Makers of small mixers, amplifiers and effects units need a twin rotary potentiometer: one knob that sets two separate, equal voltage dividers together, for stereo volume or tone. It is soldered to a circuit board at right angles to the front panel. The knob must turn smoothly, stay where it is left, and survive being forced, pushed or pulled off. This is a cheap product, made at 2,000,000 a year.

**It must fit:**
- a 1.6 mm board with 1 mm holes: two rows of three on a 2.5 mm grid, the first row 5 mm behind the panel. The shaft axis is 6.5 mm above the board. The part must stay in the board until soldered.
- a panel 0.8 to 2.2 mm thick with a 7.2 mm hole, and a 2.2 x 0.8 mm locating slot centred 6.3 mm below it. Stock M7 x 0.75 nuts are 2 mm thick, on 0.4 mm washers.
- push-on knobs with a 6 mm, 18-tooth bore, 8 mm deep. The shaft ends 15 mm from the panel's rear face.

Use is indoors. Soldering flux and dust must stay out; water need not. All materials are lead-free.

The maker is a component firm with casting, moulding, pressing, turning, printing, plating, coil winding, sintering, welding and automatic assembly in house or nearby, and the usual catalogue suppliers.

| Target | Limit |
|---|---|
| Rotation | 300 ± 5 degrees |
| Turning torque at 60 degrees/s | 2 to 25 mN·m |
| Torque against either end | 0.35 N·m |
| Push and pull on shaft | 70 N |
| Side play at shaft tip, total | 0.3 mm |
| Each divider | 10 kilohm ± 20%, linear, 10 V |
| Life | 10,000 cycles |
| Behind panel: width, depth | 10.5, 11 mm |
| Behind panel: height above board | 12.5 mm |
| Mass with nut and washer | 7 g |
| Temperature | -20 to 70 °C |

The designer's answer:

**What the knob, panel and board settle**

I size for about a tenth more than the brief asks: 0.39 N·m against the ends and 78 N of push or pull. Both come in at the knob and must leave through the panel without crossing the tracks.

The thickest panel, washer and nut take 2.2 + 0.4 + 2 = 4.6 mm, so the threaded neck is 5 mm long. On the thinnest panel the nut starts 1.2 mm above the mounting face. The thread runs out at 1.45 mm, and the nut's 0.25 mm countersink passes over the run-out.

**Two dividers in a narrow body**

| Question | Chosen | Alternative | Why it loses |
|---|---|---|---|
| Where the two tracks go | Two wafers, 2.5 mm apart on one shaft | Four rings on one wafer | At 10.5 mm wide, 2.35 mm of radius is left. Less three 0.25 mm gaps, each ring is 0.4 mm, as wide as the contact fingers, with no side room |
| Where the knob stops | Steel plate at the front, against the casting | Stop on a rear rotor | 0.39 N·m through the 1.7 mm tail is 16T/πd³ = 400 MPa, which shears zinc |
| What holds the shaft | Neck and front plate in one casting | Turned brass neck staked into a sheet frame | One more joint, which must carry all the knob's loads |
| What gives the feel | Light spring plus damping grease | Spring alone | 10 mN·m needs about 13 N, rubbing on a narrow shoulder |

The stack suits the two rows of board holes. Within each 2.5 mm, wafer (0.4), finger room (0.9) and rotor disc (0.7) leave 0.5 mm clear. Track radius 3.55, a 0.4 mm band for the mould to shut on and a 0.8 mm wall make 4.75 mm, so the body is 9.5 mm wide.

**Stopping the knob in metal**

A steel plate sits on a 2.8 mm square key behind the shaft's bearing. Its 30-degree lug meets a 30-degree rib cast in the back of the front plate, which leaves 300 degrees. The key is 0.25 mm off centre, so the plate fits one way round. The plate's hole is 0.05 mm over the key. That allows about 1 degree each way, so travel is up to 302 degrees.

At a mean radius of 3.6 mm the lug pushes with 390/3.6 = 108 N. Over 0.75 x 0.85 mm of contact that is 170 MPa. The key sees T/(0.208a³) = 85 MPa in shear, slightly more where two corners are trimmed; zinc yields near 130 MPa in shear, and near 400 MPa in compression. The locating lug in the panel slot takes 62 N on 0.9 mm², or 69 MPa (230 MPa in bearing), even if the nut grips nothing.

A push goes from the shaft's shoulder to the end of the neck: 78 N on 5.8 mm² is 14 MPa. A pull first flattens the spring washer by 0.1 mm. Two ears staked up from the key then pull the stop plate against the casting: 78 N on 2 x 1.8 x 0.36 mm² is about 60 MPa in shear; bending, 39 N at 0.19 mm, gives about 190, where zinc yields near 220.

**Holding a setting without a stiff knob**

A bowed spring washer, ordered at 3.3 N, draws the shoulder onto the neck. With friction of 0.15 acting at about 2.6 mm on two faces, that gives 2.6 mN·m at rest.

Silicone grease of 500 Pa·s smooths the turn. In the 0.025 mm radial gap, over 4.2 mm of bearing, 2πηr³Lω/gap gives about 6 mN·m at 60 degrees a second. A 2 mm groove in the journal stores it and adds a little drag, which makes about 7 mN·m.

The journal is 4.45 mm in a 4.5 mm bore, guided over 6.2 mm. With the tip 10.2 mm further out, side play there is 0.05 + 2 x 0.05 x 10.2/6.2 = 0.21 mm.

**Picking off the voltage**

Each wafer carries a carbon arc and, inside it, a silver collector ring. Between its silver end lands the arc is 18.6 squares long; at 540 ohm a square that is 10 kilohm. The carbon laps 8 degrees onto each land. At 150 degrees from mid travel the fingers stand on bare silver, so little resistance is left.

Two fingers ride on each ring, so dust under one does not break the signal. They are formed 6.5 degrees further than they sit, or 0.27 mm over their 2.4 mm length. I estimate 0.05 to 0.07 N each, to be measured.

Both rotors press onto one flatted tail. Crush ribs take out backlash, so the gangs turn together. The rotors stand on each other and against the shaft's shoulder, which sets finger height.

**Keeping flux out and staying in the board**

Resin is moulded round each wafer's rim and its terminals, so no open slot follows a pin inside. A 1.45 mm gap under the front plate's board-side edge keeps flux from creeping into that joint. Low feet hold the body 0.3 mm off the board. The middle pins are kinked, with the crest just below a 1.6 mm board, to hold the part until it is soldered.

**Materials and processes at two million a year**

| Piece | Material | Process, and what it asks |
|---|---|---|
| Bushing with front plate | Zinc, nickel plated | Die cast; thread cut, bore reamed. Draft, and a thread that runs out above the lug |
| Shaft | Zinc, nickel plated | Die cast with teeth, slot, key and tail; journal, groove and shoulder turned in one cut. Draft on teeth and slot |
| Stop plate | C45 steel, zinc plated | Blanked; webs thicker than the sheet |
| Housings | PBT, 30% glass | Moulded round wafer and terminals; parted at the wafer's face |
| Cover | PBT, 30% glass | Moulded; no undercut |
| Wafers | FR4, silver and carbon inks | Board process, then screen printing; leads on the back, not drawn, keep the face flat for the mould |
| Terminals | C260 brass, tinned | Stamped, clinched, soldered |
| Rotors | PA6 | Moulded; hole and studs along the pull |
| Wipers | Spring-hard nickel silver | Stamped and bent |
| Rivets | C260 brass, nickel plated | Cold headed, with a hollow end |
| Flat washer | DC01 steel, nickel plated | Blanked |

Shaft and bushing hold about 600 mm³ of metal: 4 g in zinc, 5.1 g in brass. Brass would bring the whole to about 7 g, with no margin, and the shaft's teeth, slot and key would each need cutting.

Nut, spring washer and grease are bought. None of these materials calls for lead; order the nut unleaded.

**Assembly, from the panel backwards**

1. Print the wafers, clinch and solder their terminals, and mould the housings round them. The SnSb10 solder stays solid to 245 °C; PBT moulding and board soldering reach about 260 °C, so measure how hot the joints get in both.
2. Stake the wipers to the rotors.
3. Grease the shaft and put it through the bushing. Add spring washer and stop plate, stake the ears, and spread the shaft's halves until the teeth stand parallel.
4. Add front rotor, front housing, rear rotor, rear housing and cover.
5. Insert two rivets from behind and flare them in recesses below the mounting face.
6. Test angle, torque and resistance; add washer and nut.

**Check, and where it is tight**

| Target | Verdict |
|---|---|
| Rotation | Met: 300 to 302 degrees with plate play, within 295 to 305; the angle test rejects strays |
| Turning torque | Met by calculation: about 10 mN·m at 60 degrees/s, 19 with 0.02 mm of bearing play |
| Torque against ends | Stresses below yield at 0.39 N·m; bruising at the key's corners to be tested |
| Push and pull | Push met by calculation at 78 N; pull too, but the ears bend close to yield: thicken them, and test their staking |
| Side play | Met: 0.21 mm of 0.3 at nominal sizes, and up to 0.07 mm of play in the bearing |
| Dividers | 10 kilohm nominal; at 10 V the lowest track takes 12.5 mW. Print spread and match of the gangs to be tested |
| Life | To be tested |
| Width, depth, height | Met: 9.5, 9.7 over the rivet heads, 11.35 mm; limits 10.5, 11, 12.5 |
| Mass | Met: 6 g of 7 |
| Temperature | To be tested, mainly torque in the cold; thin the grease if over 25 mN·m |
| Board, panel and knob fit | Panel and knob met: neck 7 in 7.2, lug 2 in 2.2, 18 teeth over 8 mm; end pins too tight; hold in the board to be tested |
| Flux and dust | To be tested |
| Low cost | Not costed |

The weak spots still open:
- So small a spring washer may give only 2.3 N. Friction at rest is then about 1.8 mN·m, enough for an 18 g knob 10 mm off balance, and the grease must supply the rest of the feel.
- Spun at several times 60 degrees a second, the grease takes the torque over 25 mN·m; ask the buyer whether to thin it.
- While a knob is being pulled off, the fingers lose about a third of their force; test for noise.
- The end pins measure 0.93 mm across the diagonal in 1 mm holes, leaving 0.03 mm a side for position errors: narrow the pins.
- Zinc walls of about 0.45 mm beside the rivet holes, and the thin teeth at the slot's edges, must be checked for filling on first castings.

design.py (build123d, millimetres) builds the pieces and their assembly, and ends with product, the parts list, where each made piece names the folder of its shop programs. Its other words: bodies: what moves as one, the first standing still; joins: how the copies of a body hold; joints: a tree, each at 0 in the pose drawn; holds_by: the pair that keeps a setting, or hand, or load; flexible: thin and springy; stops: copies that meet at the end of a range; order: each copy with the way it comes from, and how far; show: about six seconds of the product at work; stands: false if it is held, hung or bolted down; mounted: what a wall, door or bench holds; set: formed after fitting; comes_out: pulls right out; in_place: wound, tied or threaded where it sits; yearly: how many are made in a year; spec: the ratings, loads, sizes and flows of such a product; turn: leaves its place by turning.

FILE: design.py
"""Dual-gang 9 mm rotary potentiometer. The shaft stands along z, the pins point to -x."""
import math

from build123d import *


# Body and stack
WIDTH, BACK_X, FACE_X, BOARD_X, NOTCH_X = 9.5, 4.85, -6.2, -6.5, -5.4
COVER_T, GANG, FRONT_H, PLATE_T = 0.8, 2.5, 3.75, 2.5
PLATE_Z = COVER_T + GANG + FRONT_H
MOUNT_Z = PLATE_Z + PLATE_T  # the face that seats on the panel
CORNER_R, EDGE_R, DRAFT = 0.6, 0.25, 0.5
LEDGE_H, RIB_Y, RIB_FLANK, NICK, NICK_X, NICK_Y = 3.05, 3.9, 0.25, 0.45, -6, 4.05
FOOT_W, COVER_NOTCH_W, HEAD_ROOM_D, HEAD_ROOM_H = 1.1, 2, 2, 0.2
POCKET_D = 7.9
RIVET_X, RIVET_Y, HOLE_D = 3.6, 3.7, 1.2
RIVETS = [(-RIVET_X, -RIVET_Y), (RIVET_X, RIVET_Y)]
PEGS = [(x, -y) for x, y in RIVETS]
PEG_D, PEG_H, SOCKET_H = 1.1, 0.45, 0.6

# Bushing: M7 x 0.75, 6g after plating, for a 7.2 hole in a panel 0.8 to 2.2 thick
THREAD_D, THREAD_PITCH, NECK_H, NECK_CHAMFER, THINNEST_PANEL = 7, 0.75, 5, 0.45, 0.8
THREAD_START = 1.45  # the thread runs out above the lug; the plain neck below it centres panel and washer
NOSE_H, NOSE_R, RECESS_H, RECESS_R, PLATE_R = 0.75, 0.4, 0.85, 1.25, 0.9
LUG_W, LUG_T, LUG_H = 2, 0.45, 0.6  # slim enough for the washer to lie flat beside it
BORE_D, BORE_CHAMFER = 4.5, 0.2
STOP_ROOM_D, STOP_ROOM_H, TRAVEL = 8.25, 1.1, 300
STOP_ANGLE = (360 - TRAVEL) / 2  # taken by the rib, and as much by the stop plate's lug

# Shaft: 6 mm, 18 teeth, for standard push-on knobs
SHAFT_D, SHAFT_L, TEETH, TEETH_L, TOOTH_H, TOOTH_DRAFT = 6, 15, 18, 8, 0.4, 0.75
TIP_D, TIP_H, SLOT_W, BAND_CHAMFER = 5, 0.9, 1.1, 0.2
MARK_D, MARK_H, MARK_Y = 1.4, 0.1, 1.55
JOURNAL_D = BORE_D - 0.05
GROOVE_D, GROOVE_L, GROOVE_RAMP = 4.2, 2, 0.35  # stores the damping grease, which adds 7 mN m at 60 degrees a second
KEY_D, KEY_AF, KEY_OFFSET = 3.7, 2.8, 0.25  # a square, off centre so that the stop plate fits one way round
SHAVE_W, SHAVE_T, EAR_L = 1.8, 0.25, 0.35  # two ears are staked up from the key against the stop plate
TAIL_D, TAIL_FLAT, TAIL_Z, LEAD_IN, LEAD_ANGLE = 1.7, 0.45, 1.4, 0.2, 25
SETTING = 21  # degrees anticlockwise from mid travel

# Stop plate, and the spring washer that draws the shaft's shoulder onto the neck: 3 mN m of friction
STOP_T, STOP_D, STOP_R, KEY_PLAY, RIB_PLAY, LUG_PLAY = 1, 6.2, 4, 0.05, 0.15, 0.2  # a close fit on the key, as its play adds to the travel
SPRING_D, SPRING_HOLE, SPRING_T, SPRING_H, SPRING_FREE = 6, 4.6, 0.15, 0.25, 0.45  # 3.3 N as fitted, 5 N when a pull flattens it
KEY_Z = PLATE_Z + STOP_ROOM_H - SPRING_H
STOP_Z = KEY_Z - STOP_T
SHOULDER_Z = MOUNT_Z + NECK_H
GROOVE_Z = (KEY_Z + SHOULDER_Z - GROOVE_L) / 2
TIP_Z = MOUNT_Z + SHAFT_L

# Terminals: for 1 mm board holes on a 2.5 mm grid, the first row 5 behind the panel
PIN_W, PIN_T, PIN_L, PIN_PITCH, FIRST_ROW = 0.9, 0.25, 3.5, 2.5, 5
POINT_W, POINT_L = 0.3, 0.6
KINK_W, KINK_START, KINK_X, KINK_H = 0.65, -7.5, -8.3, 0.4  # springs 0.03 in its hole, and snaps out under a 1.6 board
HEAD_X, HEAD_L, HEAD_SIDE = -5.8, 0.7, 0.55
CLINCH_X, CLINCH_Y, CLINCH_D, TANG_W, TANG_FOOT = -4.65, 1.5, 0.8, 0.5, 0.6
PIN_TIP_X = BOARD_X - PIN_L
HOOK_X = CLINCH_X - PIN_T
KINK = [(x, PIN_T / 2 + rise) for x, rise in ((HEAD_X + HEAD_L, 0), (KINK_START, 0), (KINK_X, KINK_H), (PIN_TIP_X + PIN_T / 5, 0))]

# Element: 10 kilohm, linear; 18.6 squares of carbon lie between the silver lands
WAFER_D, WAFER_T, WAFER_HOLE, WAFER_X, WAFER_TAB, WAFER_R = 8.5, 0.4, 3.4, -5.7, 5.3, 0.5
TRACK_R, COLLECTOR_R, PRINT_T, OHMS_A_SQUARE = (2.75, 3.55), (WAFER_HOLE / 2, 2.5), 0.02, 540
LAND_ANGLES, LAP = (136, 169), 8  # the carbon laps 8 degrees onto each land; at the stops the fingers stand on bare silver
FRONT_Z = MOUNT_Z - FIRST_ROW - PIN_T / 2  # the front wafer's printed face
GANG_Z = [FRONT_Z, FRONT_Z - GANG]
FLOOR_H = FRONT_Z - COVER_T - GANG  # from a housing's back to that face
BEND_R = WAFER_T / 2

# Rotor and wiper
ROTOR_D, ROTOR_T, GATE_FLAT, HUB_D, WIPER_ROOM, TAIL_PLAY = 7.4, 0.7, 3.2, 3, 0.9, 0.06
CRUSH, CRUSH_W, CRUSH_ANGLES = 0.08, 30, (130, 230)  # two ribs and the flat grip the tail, so that there is no backlash
STUDS = [(-3, 0.8), (3.05, -0.4)]  # one behind each root; uneven, so that the wiper fits one way round
STUD_D, STUD_HOLE, STAKE_D, STAKE_H = 0.6, 0.7, 1.2, 0.25
WIPER_T, WIPER_BEND_R, CROWN_ROUNDING = 0.08, 0.3, 0.03  # spring-hard strip, which yields at 600 MPa
BASE_X, PAD_END, BRIDGE_R = -2.5, 1.3, (1.6, 2.65)
ROOT_W, TOE_W, SLIT_W, ROOT_X, TOE_L, TOE_H = 1.1, 0.4, 0.08, -2.4, 0.3, 0.12
# Each pair of fingers: its turn about the axis, the radius that it rides on, and the middle of its root
FINGERS = [(0, sum(TRACK_R) / 2, 2.15), (180, sum(COLLECTOR_R) / 2, 1.2)]
PRELOAD = 6.5  # degrees that the fingers are formed further than they sit: 0.05 to 0.07 N each, at 400 MPa
FINGER_LINE = [(x, -WIPER_T / 2 - drop) for x, drop in  # the middle line, from the base over the crown to the toe
               ((BASE_X, 0), (ROOT_X, 0), (0, WIPER_ROOM - PRINT_T - WIPER_T + CROWN_ROUNDING), (TOE_L, WIPER_ROOM - PRINT_T - WIPER_T - TOE_H))]
WIPER_TURN = -90  # puts the track contact in line with the slot
COLLAR_Z = FRONT_Z + WIPER_ROOM + ROTOR_T

# Rivet, washer and nut
RIVET_D, RIVET_HEAD_D, RIVET_HEAD_H, RIVET_BORE = 1.1, 1.8, 0.35, 0.7
CURL_D, CURL_H, CURL_RIM, HOLLOW_H = 1.65, 0.4, 0.15, 0.5
GRIP_Z = MOUNT_Z - RECESS_H
RIVET_Z = HEAD_ROOM_H - RIVET_HEAD_H  # the heads stand a little proud of the cover
WASHER_D, WASHER_HOLE, WASHER_T = 12, 7.2, 0.4
NUT_AF, NUT_T, NUT_FACE_D, NUT_CORNER_D, NUT_BEVEL, NUT_TURN = 10, 2, 9.6, 11.3, 0.4, -3
NUT_SINK = 0.25  # the countersink passes over the thread's run-out, so that the nut reaches the thinnest panel
NUT_Z = MOUNT_Z + THREAD_START

ON_FLOOR = (Align.CENTER, Align.CENTER, Align.MIN)
HANGING = (Align.CENTER, Align.CENTER, Align.MAX)
FROM_LEFT = (Align.MIN, Align.CENTER)


def polar(radius, angle):
    return radius * math.cos(math.radians(angle)), radius * math.sin(math.radians(angle))


def sector(inner, outer, angle):
    """Part of a ring, centred on +x."""
    with BuildSketch() as arc:
        with BuildLine():
            a = CenterArc((0, 0), inner, -angle / 2, angle)
            b = CenterArc((0, 0), outer, -angle / 2, angle)
            Line(a @ 0, b @ 0)
            Line(a @ 1, b @ 1)
        make_face()
    return arc.sketch


def outline(front_x, back_r=CORNER_R):
    """The body's plan, from its pin side at front_x to its rounded back."""
    with BuildSketch() as plan:
        with Locations((front_x, 0)):
            Rectangle(BACK_X - front_x, WIDTH, align=FROM_LEFT)
        fillet(plan.vertices().group_by(Axis.X)[-1], back_r)
    return plan.sketch


def rivet_corners():
    """Room round both rivets, open to the nearest two sides."""
    with BuildSketch() as corners:
        for x, y in RIVETS:
            with Locations((x + math.copysign(WIDTH / 2 - RECESS_R, x), y + math.copysign(WIDTH / 2 - RECESS_R, y))):
                RectangleRounded(WIDTH, WIDTH, RECESS_R)
    return corners.sketch


def ring(inner, outer):
    with BuildSketch() as band:
        Circle(outer)
        Circle(inner, mode=Mode.SUBTRACT)
    return band.sketch


def key_section(play=0):  # carries the stop torque
    with BuildSketch() as key:
        Circle((KEY_D + play) / 2)
        with Locations((-KEY_OFFSET, 0)):
            Rectangle(KEY_AF + play, KEY_AF + play, mode=Mode.INTERSECT)
    return key.sketch


def make_damping_grease():  # fills the journal's groove, and creeps from there into the bearing
    with BuildPart() as grease:
        with BuildSketch(Plane.XZ):
            Polygon((JOURNAL_D / 2, 0), (JOURNAL_D / 2, GROOVE_L), (GROOVE_D / 2, GROOVE_L - GROOVE_RAMP), (GROOVE_D / 2, GROOVE_RAMP), align=None)
        revolve(axis=Axis.Z)
    return grease.part


def make_shaft(formed=True):
    """The halves are cast with draft. At assembly they are spread until the teeth stand parallel, and the key is staked."""
    r, teeth_z, spread = SHAFT_D / 2, TIP_Z - TEETH_L, DRAFT if formed else 0
    with BuildPart() as shaft:
        with BuildSketch(Plane.XY.offset(COLLAR_Z + 2 * LEAD_IN)) as key:
            add(key_section())
        extrude(amount=KEY_Z - COLLAR_Z - 2 * LEAD_IN)
        extrude(key.sketch, amount=-2 * LEAD_IN, taper=LEAD_ANGLE)
        with BuildSketch(Plane.XY.offset(TAIL_Z + 2 * LEAD_IN)) as tail:  # drives the rotors
            Circle(TAIL_D / 2)
            with Locations((TAIL_FLAT, 0)):
                Rectangle(TAIL_D, TAIL_D, align=FROM_LEFT, mode=Mode.SUBTRACT)
        extrude(amount=COLLAR_Z - TAIL_Z - 2 * LEAD_IN)
        extrude(tail.sketch, amount=-2 * LEAD_IN, taper=LEAD_ANGLE)
        if formed:
            for turn in (90, -90):
                with BuildSketch(Plane.XY.offset(STOP_Z).rotated((0, 0, turn))) as shaving:
                    with Locations((KEY_AF / 2 - SHAVE_T, 0)):
                        Rectangle(SHAVE_T + EAR_L, SHAVE_W, align=FROM_LEFT)
                extrude(amount=COLLAR_Z - STOP_Z, mode=Mode.SUBTRACT)
                extrude(shaving.sketch, amount=(COLLAR_Z - STOP_Z) * SHAVE_T / (SHAVE_T + EAR_L))
        with BuildSketch(Plane.XZ):
            Polygon((0, KEY_Z), (JOURNAL_D / 2 - LEAD_IN / 2, KEY_Z), (JOURNAL_D / 2, KEY_Z + LEAD_IN / 2), (JOURNAL_D / 2, SHOULDER_Z),
                    (r - BAND_CHAMFER, SHOULDER_Z), (r, SHOULDER_Z + BAND_CHAMFER), (r, teeth_z),
                    (r - (TEETH_L - TIP_H) * math.tan(math.radians(DRAFT - spread)), TIP_Z - TIP_H), (TIP_D / 2, TIP_Z), (0, TIP_Z), align=None)
        revolve(axis=Axis.Z)
        add(Pos(Z=GROOVE_Z) * make_damping_grease(), mode=Mode.SUBTRACT)
        with BuildSketch(Plane.XY.offset(teeth_z)):
            Polygon((r - TOOTH_H, 0), (r + TOOTH_H / 2, -1.5 * TOOTH_H), (r + TOOTH_H / 2, 1.5 * TOOTH_H), align=None)
        flute = extrude(amount=TEETH_L + 1, dir=(-math.tan(math.radians(TOOTH_DRAFT - spread)), 0, 1), mode=Mode.PRIVATE)
        with PolarLocations(0, TEETH):
            add(flute, mode=Mode.SUBTRACT)
        with BuildSketch(Plane.XY.offset(teeth_z)):
            Rectangle(2 * SHAFT_D, SLOT_W)
        extrude(amount=TEETH_L + 1, taper=-DRAFT - spread, mode=Mode.SUBTRACT)
        with Locations((0, MARK_Y, TIP_Z), (0, -MARK_Y, TIP_Z)):  # ejector marks
            Hole(MARK_D / 2, MARK_H)
    return shaft.part


def make_bushing():
    with BuildPart() as bushing:
        with BuildSketch(Plane.XY.offset(GRIP_Z)) as plan:
            add(outline(FACE_X, PLATE_R))
            fillet(plan.vertices().group_by(Axis.X)[0], NOSE_R)
        extrude(amount=RECESS_H, taper=DRAFT)
        extrude(plan.sketch, amount=RECESS_H - PLATE_T, taper=DRAFT)
        fillet(bushing.edges().group_by(Axis.Z)[-1], EDGE_R)
        with Locations((NOTCH_X - WIDTH / 2, 0, PLATE_Z)):
            Box(WIDTH, 2 * WIDTH, NOSE_H, align=ON_FLOOR, mode=Mode.SUBTRACT)
        with BuildSketch(Plane.XY.offset(GRIP_Z)):
            add(rivet_corners())
        extrude(amount=RECESS_H, mode=Mode.SUBTRACT)
        with BuildSketch(Plane.XY.offset(GRIP_Z)):  # locating lug
            with Locations((BOARD_X, 0)):
                Rectangle(LUG_T, LUG_W, align=FROM_LEFT)
        extrude(amount=RECESS_H + LUG_H)
        with Locations((0, 0, MOUNT_Z)):
            Cylinder(THREAD_D / 2, NECK_H, align=ON_FLOOR)
        chamfer(bushing.edges().group_by(Axis.Z)[-1], NECK_CHAMFER)
        with BuildSketch(Plane.XY.offset(PLATE_Z)):  # room for the stop plate, less the stop rib
            Circle(STOP_ROOM_D / 2)
            add(sector(STOP_D / 2 + RIB_PLAY, STOP_ROOM_D, STOP_ANGLE), rotation=180, mode=Mode.SUBTRACT)
        extrude(amount=STOP_ROOM_H, mode=Mode.SUBTRACT)
        with Locations((0, 0, MOUNT_Z + NECK_H)):
            CounterSinkHole(BORE_D / 2, BORE_D / 2 + BORE_CHAMFER, counter_sink_angle=90)
        with Locations(RIVETS):
            Hole(HOLE_D / 2, MOUNT_Z)
        with Locations([(x, y, PLATE_Z) for x, y in PEGS]):
            Hole(HOLE_D / 2, SOCKET_H)
    return bushing.part


def make_stop_plate():
    with BuildPart() as plate:
        with BuildSketch():
            Circle(STOP_D / 2)
            add(sector(JOURNAL_D / 2, STOP_R, STOP_ANGLE))
        extrude(amount=STOP_T)
        extrude(key_section(KEY_PLAY), amount=STOP_T, mode=Mode.SUBTRACT)
    return plate.part


def make_spring_washer():  # one bow, drawn at its working height
    bow = SPRING_H - SPRING_T
    radius = SPRING_D ** 2 / (8 * bow) + bow / 2
    with BuildPart() as washer:
        with BuildSketch(Plane.XZ):
            with Locations((0, bow - radius)):
                add(ring(radius, radius + SPRING_T))
        extrude(amount=SPRING_D, both=True)
        extrude(ring(SPRING_HOLE / 2, SPRING_D / 2), amount=SPRING_FREE, both=True, mode=Mode.INTERSECT)
    return washer.part


def carbon_print():  # the resistive track
    return sector(*TRACK_R, 2 * (LAND_ANGLES[0] + LAP))


def silver_print():  # the collector ring, and a land at each end of the track
    with BuildSketch() as silver:
        add(ring(*COLLECTOR_R))
        for side in (1, -1):
            add(sector(*TRACK_R, LAND_ANGLES[1] - LAND_ANGLES[0]), rotation=side * sum(LAND_ANGLES) / 2)
    return silver.sketch


def make_wafer():  # the resistive element: silver and carbon are screen-printed on it and cured
    with BuildPart() as wafer:
        with BuildSketch() as plan:
            Circle(WAFER_D / 2)
            with Locations((WAFER_X, 0)):
                Rectangle(-WAFER_X, WAFER_TAB, align=FROM_LEFT)
            fillet([v for v in plan.vertices() if v.X < 0], WAFER_R)
            Circle(WAFER_HOLE / 2, mode=Mode.SUBTRACT)
            with Locations([(CLINCH_X, side * CLINCH_Y) for side in (-1, 0, 1)]):
                Circle(CLINCH_D / 2, mode=Mode.SUBTRACT)
        extrude(amount=WAFER_T)
        with BuildSketch(Plane.XY.offset(WAFER_T)):
            add(silver_print())
            add(carbon_print())
        extrude(amount=PRINT_T)
    return wafer.part


def terminal_plan(side, tip_x=PIN_TIP_X):
    """Pointed pin and the head that locks it in the resin; side is 1, 0 or -1 along y."""
    half = (PIN_W if side else KINK_W) / 2
    with BuildSketch() as plan:
        with Locations((0, side * PIN_PITCH)):
            Polygon((tip_x, POINT_W / 2), (tip_x, -POINT_W / 2), (tip_x + POINT_L, -half), (HEAD_X, -half),
                    (HEAD_X, half), (tip_x + POINT_L, half), align=None)
        fillet(plan.vertices().group_by(Axis.X)[1], PIN_W)
        with Locations((HEAD_X, side * (PIN_PITCH + CLINCH_Y) / 2)):
            Rectangle(HEAD_L, abs(side) * (PIN_PITCH - CLINCH_Y) + 2 * HEAD_SIDE, align=FROM_LEFT)
    return plan.sketch


def terminal(side, hook=180):
    """z = 0 is the wafer's face. The tang is stamped at 90 degrees, clinched to 180 and soldered in its plated hole."""
    radius = BEND_R + PIN_T / 2
    with BuildPart() as pin:
        with BuildSketch():
            add(terminal_plan(side))
        extrude(amount=PIN_T if side else PIN_T + KINK_H)
        if not side:
            with BuildSketch(Plane.XZ):
                with BuildLine():
                    FilletPolyline(KINK, radius=radius)
                trace(line_width=PIN_T)
            extrude(amount=PIN_W, both=True, mode=Mode.INTERSECT)
        with BuildSketch(Plane.XZ.offset(-side * CLINCH_Y)):
            with BuildLine():
                neck = Line(KINK[0], (HOOK_X, PIN_T / 2))
                bend = JernArc(neck @ 1, (1, 0), radius, -hook)
                Line(bend @ 1, bend @ 1 + (bend % 1) * (TANG_FOOT + radius * math.radians(180 - hook)))
            trace(line_width=PIN_T)
        extrude(amount=TANG_W / 2, both=True)
    return pin.part


def make_left_terminal():
    return terminal(1)


def make_centre_terminal():
    return terminal(0)


def make_right_terminal():
    return terminal(-1)


def element():
    """What a housing is moulded round, with the wafer's face on z = 0."""
    return [Pos(Z=-WAFER_T) * make_wafer(), make_left_terminal(), make_centre_terminal(), make_right_terminal()]


def housing(height):
    """A frame round the element, parted at the wafer's face, z = 0."""
    inserts, top = element(), height - FLOOR_H
    with BuildPart() as frame:
        with BuildSketch() as plan:
            add(outline(FACE_X))
            Polygon((FACE_X, RIB_Y), (FACE_X, WIDTH / 2), (BOARD_X, WIDTH / 2 - RIB_FLANK), (BOARD_X, RIB_Y + RIB_FLANK), align=None)
            mirror(about=Plane.XZ)  # two ribs stand on the circuit board
        for amount in (top, -FLOOR_H):
            extrude(plan.sketch, amount=amount, taper=DRAFT)
            extrude(Face(Wire.make_circle(POCKET_D / 2)), amount=amount, taper=-DRAFT, mode=Mode.SUBTRACT)
        with Locations(RIVETS):
            Hole(HOLE_D / 2, height)
        with Locations([(x, y, -FLOOR_H) for x, y in PEGS]):
            Hole(HOLE_D / 2, SOCKET_H)
        with Locations([(x, y, top) for x, y in PEGS]):
            Cylinder(PEG_D / 2, PEG_H, align=ON_FLOOR)
        chamfer(frame.edges().group_by(Axis.Z)[-1], LEAD_IN / 2)
        add(inserts, mode=Mode.SUBTRACT)
    return frame.part


def make_rear_housing():
    return housing(GANG)


def make_front_housing():
    body, ledge = housing(FRONT_H), LEDGE_H - FLOOR_H
    with BuildPart() as front:
        add(body)
        with Locations((NOTCH_X - WIDTH / 2, 0, ledge)):  # flux trap under the plate's nose
            Box(WIDTH, 2 * WIDTH, FRONT_H, align=ON_FLOOR, mode=Mode.SUBTRACT)
        with Locations([(NICK_X - NICK, side * NICK_Y, ledge - NICK) for side in (-1, 1)]):  # a nick at the top of each rib
            Box(2 * NICK, NICK, NICK, align=ON_FLOOR, mode=Mode.SUBTRACT)
        with Locations((0, 0, STOP_Z - LUG_PLAY - FRONT_Z)):  # the stop plate's lug turns clear of the rim
            Cylinder(STOP_ROOM_D / 2, STOP_T, align=ON_FLOOR, mode=Mode.SUBTRACT)
    return front.part


def make_cover():
    with BuildPart() as cover:
        with BuildSketch(Plane.XY.offset(COVER_T)) as plan:
            add(outline(BOARD_X))
            fillet(plan.vertices().group_by(Axis.X)[0], EDGE_R)
            with Locations((BOARD_X, 0)):
                Rectangle(2 * (FACE_X - BOARD_X), WIDTH - 2 * FOOT_W, mode=Mode.SUBTRACT)
        extrude(amount=-COVER_T, taper=DRAFT)
        with Locations((FACE_X, 0)):
            Box(2 * (NOTCH_X - FACE_X), COVER_NOTCH_W, HEAD_ROOM_H, align=ON_FLOOR, mode=Mode.SUBTRACT)
        with BuildSketch():  # recesses for the rivets' heads
            for x, y in RIVETS:
                with Locations((x, y + math.copysign(RECESS_R, y))):
                    SlotCenterToCenter(2 * RECESS_R, HEAD_ROOM_D, rotation=90)
        extrude(amount=HEAD_ROOM_H, mode=Mode.SUBTRACT)
        with Locations(RIVETS):
            Hole(HOLE_D / 2, COVER_T)
        with Locations([(x, y, COVER_T) for x, y in PEGS]):
            Cylinder(PEG_D / 2, PEG_H, align=ON_FLOOR)
        chamfer(cover.edges().group_by(Axis.Z)[-1], LEAD_IN / 2)
    return cover.part

def make_rotor(staked=True):  # z = 0 is the face that carries the wiper
    with BuildPart() as disc:
        with BuildSketch():
            Circle(ROTOR_D / 2)
            with Locations((GATE_FLAT, 0)):  # keeps the gate's scar off the housing
                Rectangle(ROTOR_D, ROTOR_D, align=FROM_LEFT, mode=Mode.SUBTRACT)
        extrude(amount=ROTOR_T, taper=DRAFT)
        with BuildSketch():  # the hub passes through the wafer; the front one stands on the rear rotor
            Circle(HUB_D / 2)
        extrude(amount=ROTOR_T - GANG, taper=DRAFT)
        with BuildSketch():
            Circle((TAIL_D + TAIL_PLAY) / 2)
            with Locations((TAIL_FLAT - CRUSH / 2, 0)):
                Rectangle(TAIL_D, HUB_D, align=FROM_LEFT, mode=Mode.SUBTRACT)
            for angle in CRUSH_ANGLES:
                add(sector((TAIL_D - CRUSH) / 2, HUB_D / 2, CRUSH_W), rotation=angle, mode=Mode.SUBTRACT)
        extrude(amount=GANG, both=True, mode=Mode.SUBTRACT)
        with Locations(Rot(Z=WIPER_TURN)), Locations(STUDS):
            Cylinder(STUD_D / 2, WIPER_T + (0 if staked else STAKE_H * (STAKE_D / STUD_D) ** 2), align=HANGING)
            if staked:
                with Locations((0, 0, -WIPER_T)):
                    Cylinder(STAKE_D / 2, STAKE_H, align=HANGING)
    return disc.part


def finger_plan(radius, root_y):
    """A tapered pair that curves from its root into line with the ring that it rides on, and the slit between its fingers."""
    inner, middle, outer = [Edge.make_tangent_arc((TOE_L + WIPER_T, radius + k * TOE_W), (-1, 0), (BASE_X, root_y + k * ROOT_W)) for k in (-0.5, 0, 0.5)]
    with BuildSketch() as pair:
        with BuildLine():
            add([inner, outer])
            Line(inner @ 0, outer @ 0)
            Line(inner @ 1, outer @ 1)
        make_face()
    with BuildSketch() as slit:
        SlotArc(middle, SLIT_W)
    return pair.sketch, slit.sketch


def wiper_base():
    """A pad at each stud, and a bridge round the hub."""
    with BuildSketch() as base:
        for turn, _, root_y in FINGERS:
            with Locations(Rot(Z=turn) * Pos(BASE_X, -PAD_END)):
                Rectangle(ROTOR_D, PAD_END + root_y + ROOT_W / 2, align=(Align.MAX, Align.MIN))
        Rectangle(ROTOR_D, PAD_END, align=(Align.CENTER, Align.MIN))
        add(sector(*BRIDGE_R, 180), rotation=90)
        add(ring(BRIDGE_R[0], ROTOR_D / 2), mode=Mode.INTERSECT)
        with Locations(STUDS):
            Circle(STUD_HOLE / 2, mode=Mode.SUBTRACT)
    return base.sketch


def fingers(radius, root_y):
    pair, slit = finger_plan(radius, root_y)
    with BuildPart() as arm:
        with BuildSketch(Plane.XZ):
            with BuildLine():
                FilletPolyline(FINGER_LINE, radius=WIPER_BEND_R + WIPER_T / 2)
            trace(line_width=WIPER_T)
        extrude(amount=ROTOR_D / 2, both=True)
        extrude(pair - slit, amount=2 * WIPER_ROOM, both=True, mode=Mode.INTERSECT)
    return arm.part


def make_wiper():  # two fingers trail along the track and two along the collector
    with BuildPart() as wiper:
        with BuildSketch():
            add(wiper_base())
        extrude(amount=-WIPER_T)
        for turn, radius, root_y in FINGERS:
            add(fingers(radius, root_y), rotation=(0, 0, turn))
    return wiper.part


def make_rivet():
    r, bore, neck = RIVET_D / 2, RIVET_BORE / 2, GRIP_Z - RIVET_Z
    with BuildPart() as rivet:
        with BuildSketch(Plane.XZ) as half:
            Polygon((0, 0), (RIVET_HEAD_D / 2, 0), (RIVET_HEAD_D / 2, RIVET_HEAD_H), (r, RIVET_HEAD_H), (r, neck), (CURL_D / 2 - CURL_RIM / 2, neck),
                    (CURL_D / 2, neck + CURL_H), (CURL_D / 2 - CURL_RIM, neck + CURL_H), (bore, neck + CURL_H / 2), (bore, neck - HOLLOW_H),
                    (0, neck - HOLLOW_H), align=None)
            fillet([v for v in half.vertices().group_by(Axis.Y)[0] if v.X > r], CURL_H / 2)
        revolve(axis=Axis.Z)
    return rivet.part


def make_washer():
    with BuildPart() as washer:
        extrude(ring(WASHER_HOLE / 2, WASHER_D / 2), amount=WASHER_T)
    return washer.part


def make_nut():
    bore, face, corner = THREAD_D / 2, NUT_FACE_D / 2, NUT_CORNER_D / 2
    with BuildPart() as nut:
        with BuildSketch(Plane.XZ) as half:
            Polygon((bore, 0), (face, 0), (corner, NUT_BEVEL), (corner, NUT_T - NUT_BEVEL), (face, NUT_T), (bore, NUT_T), align=None)
            chamfer(half.vertices().group_by(Axis.X)[0], NUT_SINK)
        revolve(axis=Axis.Z)
        with BuildSketch():
            RegularPolygon(NUT_AF / 2, 6, major_radius=False)
        extrude(amount=NUT_T, mode=Mode.INTERSECT)
    return nut.part


if __name__ == "__main__":
    left, centre, right = make_left_terminal(), make_centre_terminal(), make_right_terminal()
    wafer, rotor, wiper, rivet = make_wafer(), make_rotor(), make_wiper(), make_rivet()
    turned = Rot(Z=SETTING)
    assembly = Compound(children=[
        Location() * make_bushing(),  # Bushing-1
        turned * make_shaft(),  # Shaft-1
        Pos(Z=STOP_Z) * turned * make_stop_plate(),  # Stop plate-1
        Pos(Z=KEY_Z) * turned * make_spring_washer(),  # Spring washer-1
        Pos(Z=GROOVE_Z) * make_damping_grease(),  # Damping grease-1
        Pos(Z=GANG_Z[0]) * make_front_housing(),  # Front housing-1
        Pos(Z=GANG_Z[1]) * make_rear_housing(),  # Rear housing-1
        Location() * make_cover(),  # Cover-1
        *[Pos(Z=z - WAFER_T) * wafer for z in GANG_Z],  # Wafer
        *[Pos(Z=z) * left for z in GANG_Z],  # Left terminal
        *[Pos(Z=z) * centre for z in GANG_Z],  # Centre terminal
        *[Pos(Z=z) * right for z in GANG_Z],  # Right terminal
        *[Pos(Z=z + WIPER_ROOM) * turned * rotor for z in GANG_Z],  # Rotor
        *[Pos(Z=z + WIPER_ROOM) * Rot(Z=SETTING + WIPER_TURN) * wiper for z in GANG_Z],  # Wiper
        *[Pos(x, y, RIVET_Z) * rivet for x, y in RIVETS],  # Rivet
        Pos(Z=MOUNT_Z) * make_washer(),  # Washer-1
        Pos(Z=NUT_Z) * Rot(Z=NUT_TURN) * make_nut(),  # Nut-1
    ])

UP, DOWN = [0, 0, 1], [0, 0, -1]
LOW, HIGH = SETTING - TRAVEL / 2, SETTING + TRAVEL / 2  # clockwise, toward the right terminal
NUT_DOWN, NUT_OFF = [360 * (MOUNT_Z + height - NUT_Z) / THREAD_PITCH for height in (WASHER_T + THINNEST_PANEL, NECK_H)]  # on the thinnest panel, and off the neck
TERMINALS = ["Left terminal", "Centre terminal", "Right terminal"]
GANGS = [(1, "Front housing-1"), (2, "Rear housing-1")]


def gang_steps(n, case):
    """Rotor and element are each built aside, then slid onto the shaft's tail. The print is wiped with contact lubricant first."""
    return [
        {"group": f"rotor {n}", "steps": [{"put": [f"Rotor-{n}"]}, {"put": [f"Wiper-{n}"], "from": DOWN, "travel": 4}]},
        {"put": [f"@rotor {n}"], "from": DOWN, "travel": 8},
        {"group": f"element {n}", "steps": [
            {"put": [f"Wafer-{n}"]},
            {"put": [f"{name}-{n}" for name in TERMINALS], "from": UP, "travel": 3},
            {"put": [case], "from": UP, "travel": 5}]},  # not slid on, but moulded round the element
        {"put": [f"@element {n}"], "from": DOWN, "travel": 8},
    ]


product = {
    "name": "Dual-gang 9 mm rotary potentiometer",
    "yearly": 2000000,
    "pieces": {
        "Bushing": {"folder": "bushing", "material": "zinc", "finish": "nickel",
                    "threads": [{"male": True, "d": THREAD_D, "pitch": THREAD_PITCH, "from": [0, 0, MOUNT_Z + NECK_H], "to": [0, 0, MOUNT_Z + THREAD_START]}]},
        "Shaft": {"folder": "shaft", "material": "zinc", "finish": "nickel", "set": True},
        "Stop plate": {"folder": "stop_plate", "material": "steel C45", "finish": "zinc steel"},
        "Spring washer": {"bought": f"wave spring washer {SPRING_HOLE} x {SPRING_D} x {SPRING_T}, one bow, {SPRING_FREE} high unloaded, 3.3 N",
                          "material": "stainless spring steel 301", "finish": "stainless steel", "grams": 0.014, "flexible": True},
        "Damping grease": {"bought": "silicone damping grease, 500 Pa s, -40 to 120 C", "material": "silicone", "finish": "#e8dcb0 plastic", "grams": 0.005},
        "Front housing": {"folder": "front_housing", "material": "PBT-GF30", "finish": "#45d6ac plastic"},
        "Rear housing": {"folder": "rear_housing", "material": "PBT-GF30", "finish": "#45d6ac plastic"},
        "Cover": {"folder": "cover", "material": "PBT-GF30", "finish": "#45d6ac plastic"},
        "Wafer": {"folder": "wafer", "material": "FR4"},
        **{name: {"folder": name.lower().replace(" ", "_"), "material": "brass C260", "finish": "tin", "set": True} for name in TERMINALS},
        "Rotor": {"folder": "rotor", "material": "PA6", "finish": "white plastic", "set": True},
        "Wiper": {"folder": "wiper", "material": "nickel silver", "finish": "nickel", "flexible": True},
        "Rivet": {"folder": "rivet", "material": "brass C260", "finish": "nickel", "set": True},
        "Washer": {"folder": "washer", "material": "steel DC01", "finish": "nickel"},
        "Nut": {"bought": "thin panel nut M7x0.75, hexagon 10, 2 thick", "material": "steel", "finish": "zinc steel", "grams": 0.7,
                "threads": [{"male": False, "d": THREAD_D, "pitch": THREAD_PITCH, "from": [0, 0, 0], "to": [0, 0, NUT_T]}]},
    },
    "bodies": {"case": ["Bushing-1"],
               "spindle": ["Shaft-1", "Stop plate-1", "Spring washer-1", "Damping grease-1", "Rotor-1", "Rotor-2", "Wiper-1", "Wiper-2"],
               "nut": ["Nut-1"]},
    "joins": [["Shaft-1", "Stop plate-1", "stake"],
              *[[f"Rotor-{n}", "Shaft-1", "press"] for n in (1, 2)],
              *[[f"Rivet-{n}", "Bushing-1", "stake"] for n in (1, 2)],
              *[[f"Rotor-{n}", f"Wiper-{n}", "stake"] for n in (1, 2)],
              *[[f"{name}-{n}", f"Wafer-{n}", "solder"] for n in (1, 2) for name in TERMINALS],  # SnSb10, solid to 245 C, outlasts moulding and board soldering
              *[[case, f"{name}-{n}", "overmould"] for n, case in GANGS for name in ["Wafer", *TERMINALS]]],
    "joints": [{"name": "turn", "type": "hinge", "on": "case", "moves": "spindle", "at": [0, 0, MOUNT_Z], "axis": DOWN,
                "range": [LOW, HIGH], "holds_by": ["Spring washer-1", "Bushing-1"]},
               {"name": "unscrew", "type": "screw", "on": "case", "moves": "nut", "at": [0, 0, NUT_Z], "axis": UP,
                "pitch": THREAD_PITCH, "range": [NUT_DOWN, NUT_OFF], "comes_out": True}],
    "stops": [{"joint": "turn", "at": end, "between": ["Stop plate-1", "Bushing-1"]} for end in (LOW, HIGH)],
    "order": [{"put": ["Bushing-1"]},
              {"group": "greased shaft", "steps": [{"put": ["Shaft-1"]}, {"put": ["Damping grease-1"], "in_place": "poured"}]},
              {"put": ["@greased shaft"], "from": UP, "travel": 16},
              {"put": ["Spring washer-1"], "from": DOWN, "travel": 8},
              {"put": ["Stop plate-1"], "from": DOWN, "travel": 8},
              *[step for gang in GANGS for step in gang_steps(*gang)],
              {"put": ["Cover-1"], "from": DOWN, "travel": 4},
              {"put": ["Rivet-1", "Rivet-2"], "from": DOWN, "travel": 12},
              {"put": ["Washer-1"], "from": UP, "travel": 17},
              {"put": ["Nut-1"], "from": UP, "travel": 16}],
    "show": [{"move": {"turn": LOW}, "seconds": 1.5}, {"move": {"turn": HIGH}, "seconds": 3}, {"move": {"turn": 0}, "seconds": 1.5}],
    "stands": False,
    "mounted": ["Bushing-1"],
    "spec": {"size": [WASHER_D / 2 - PIN_TIP_X, WASHER_D, TIP_Z - RIVET_Z], "grams": 6, "volts": 10, "watts": 0.05, "celsius": [-20, 70],
             "mates": [["Bushing-1", "M7x0.75"]],
             "loads": [{"joint": "turn", "newton_metres": 0.39},
                       {"on": "Shaft-1", "newtons": 78, "way": DOWN, "at": [0, 0, TIP_Z]},
                       {"on": "Shaft-1", "newtons": 78, "way": UP, "at": [0, 0, TIP_Z]}]},
}
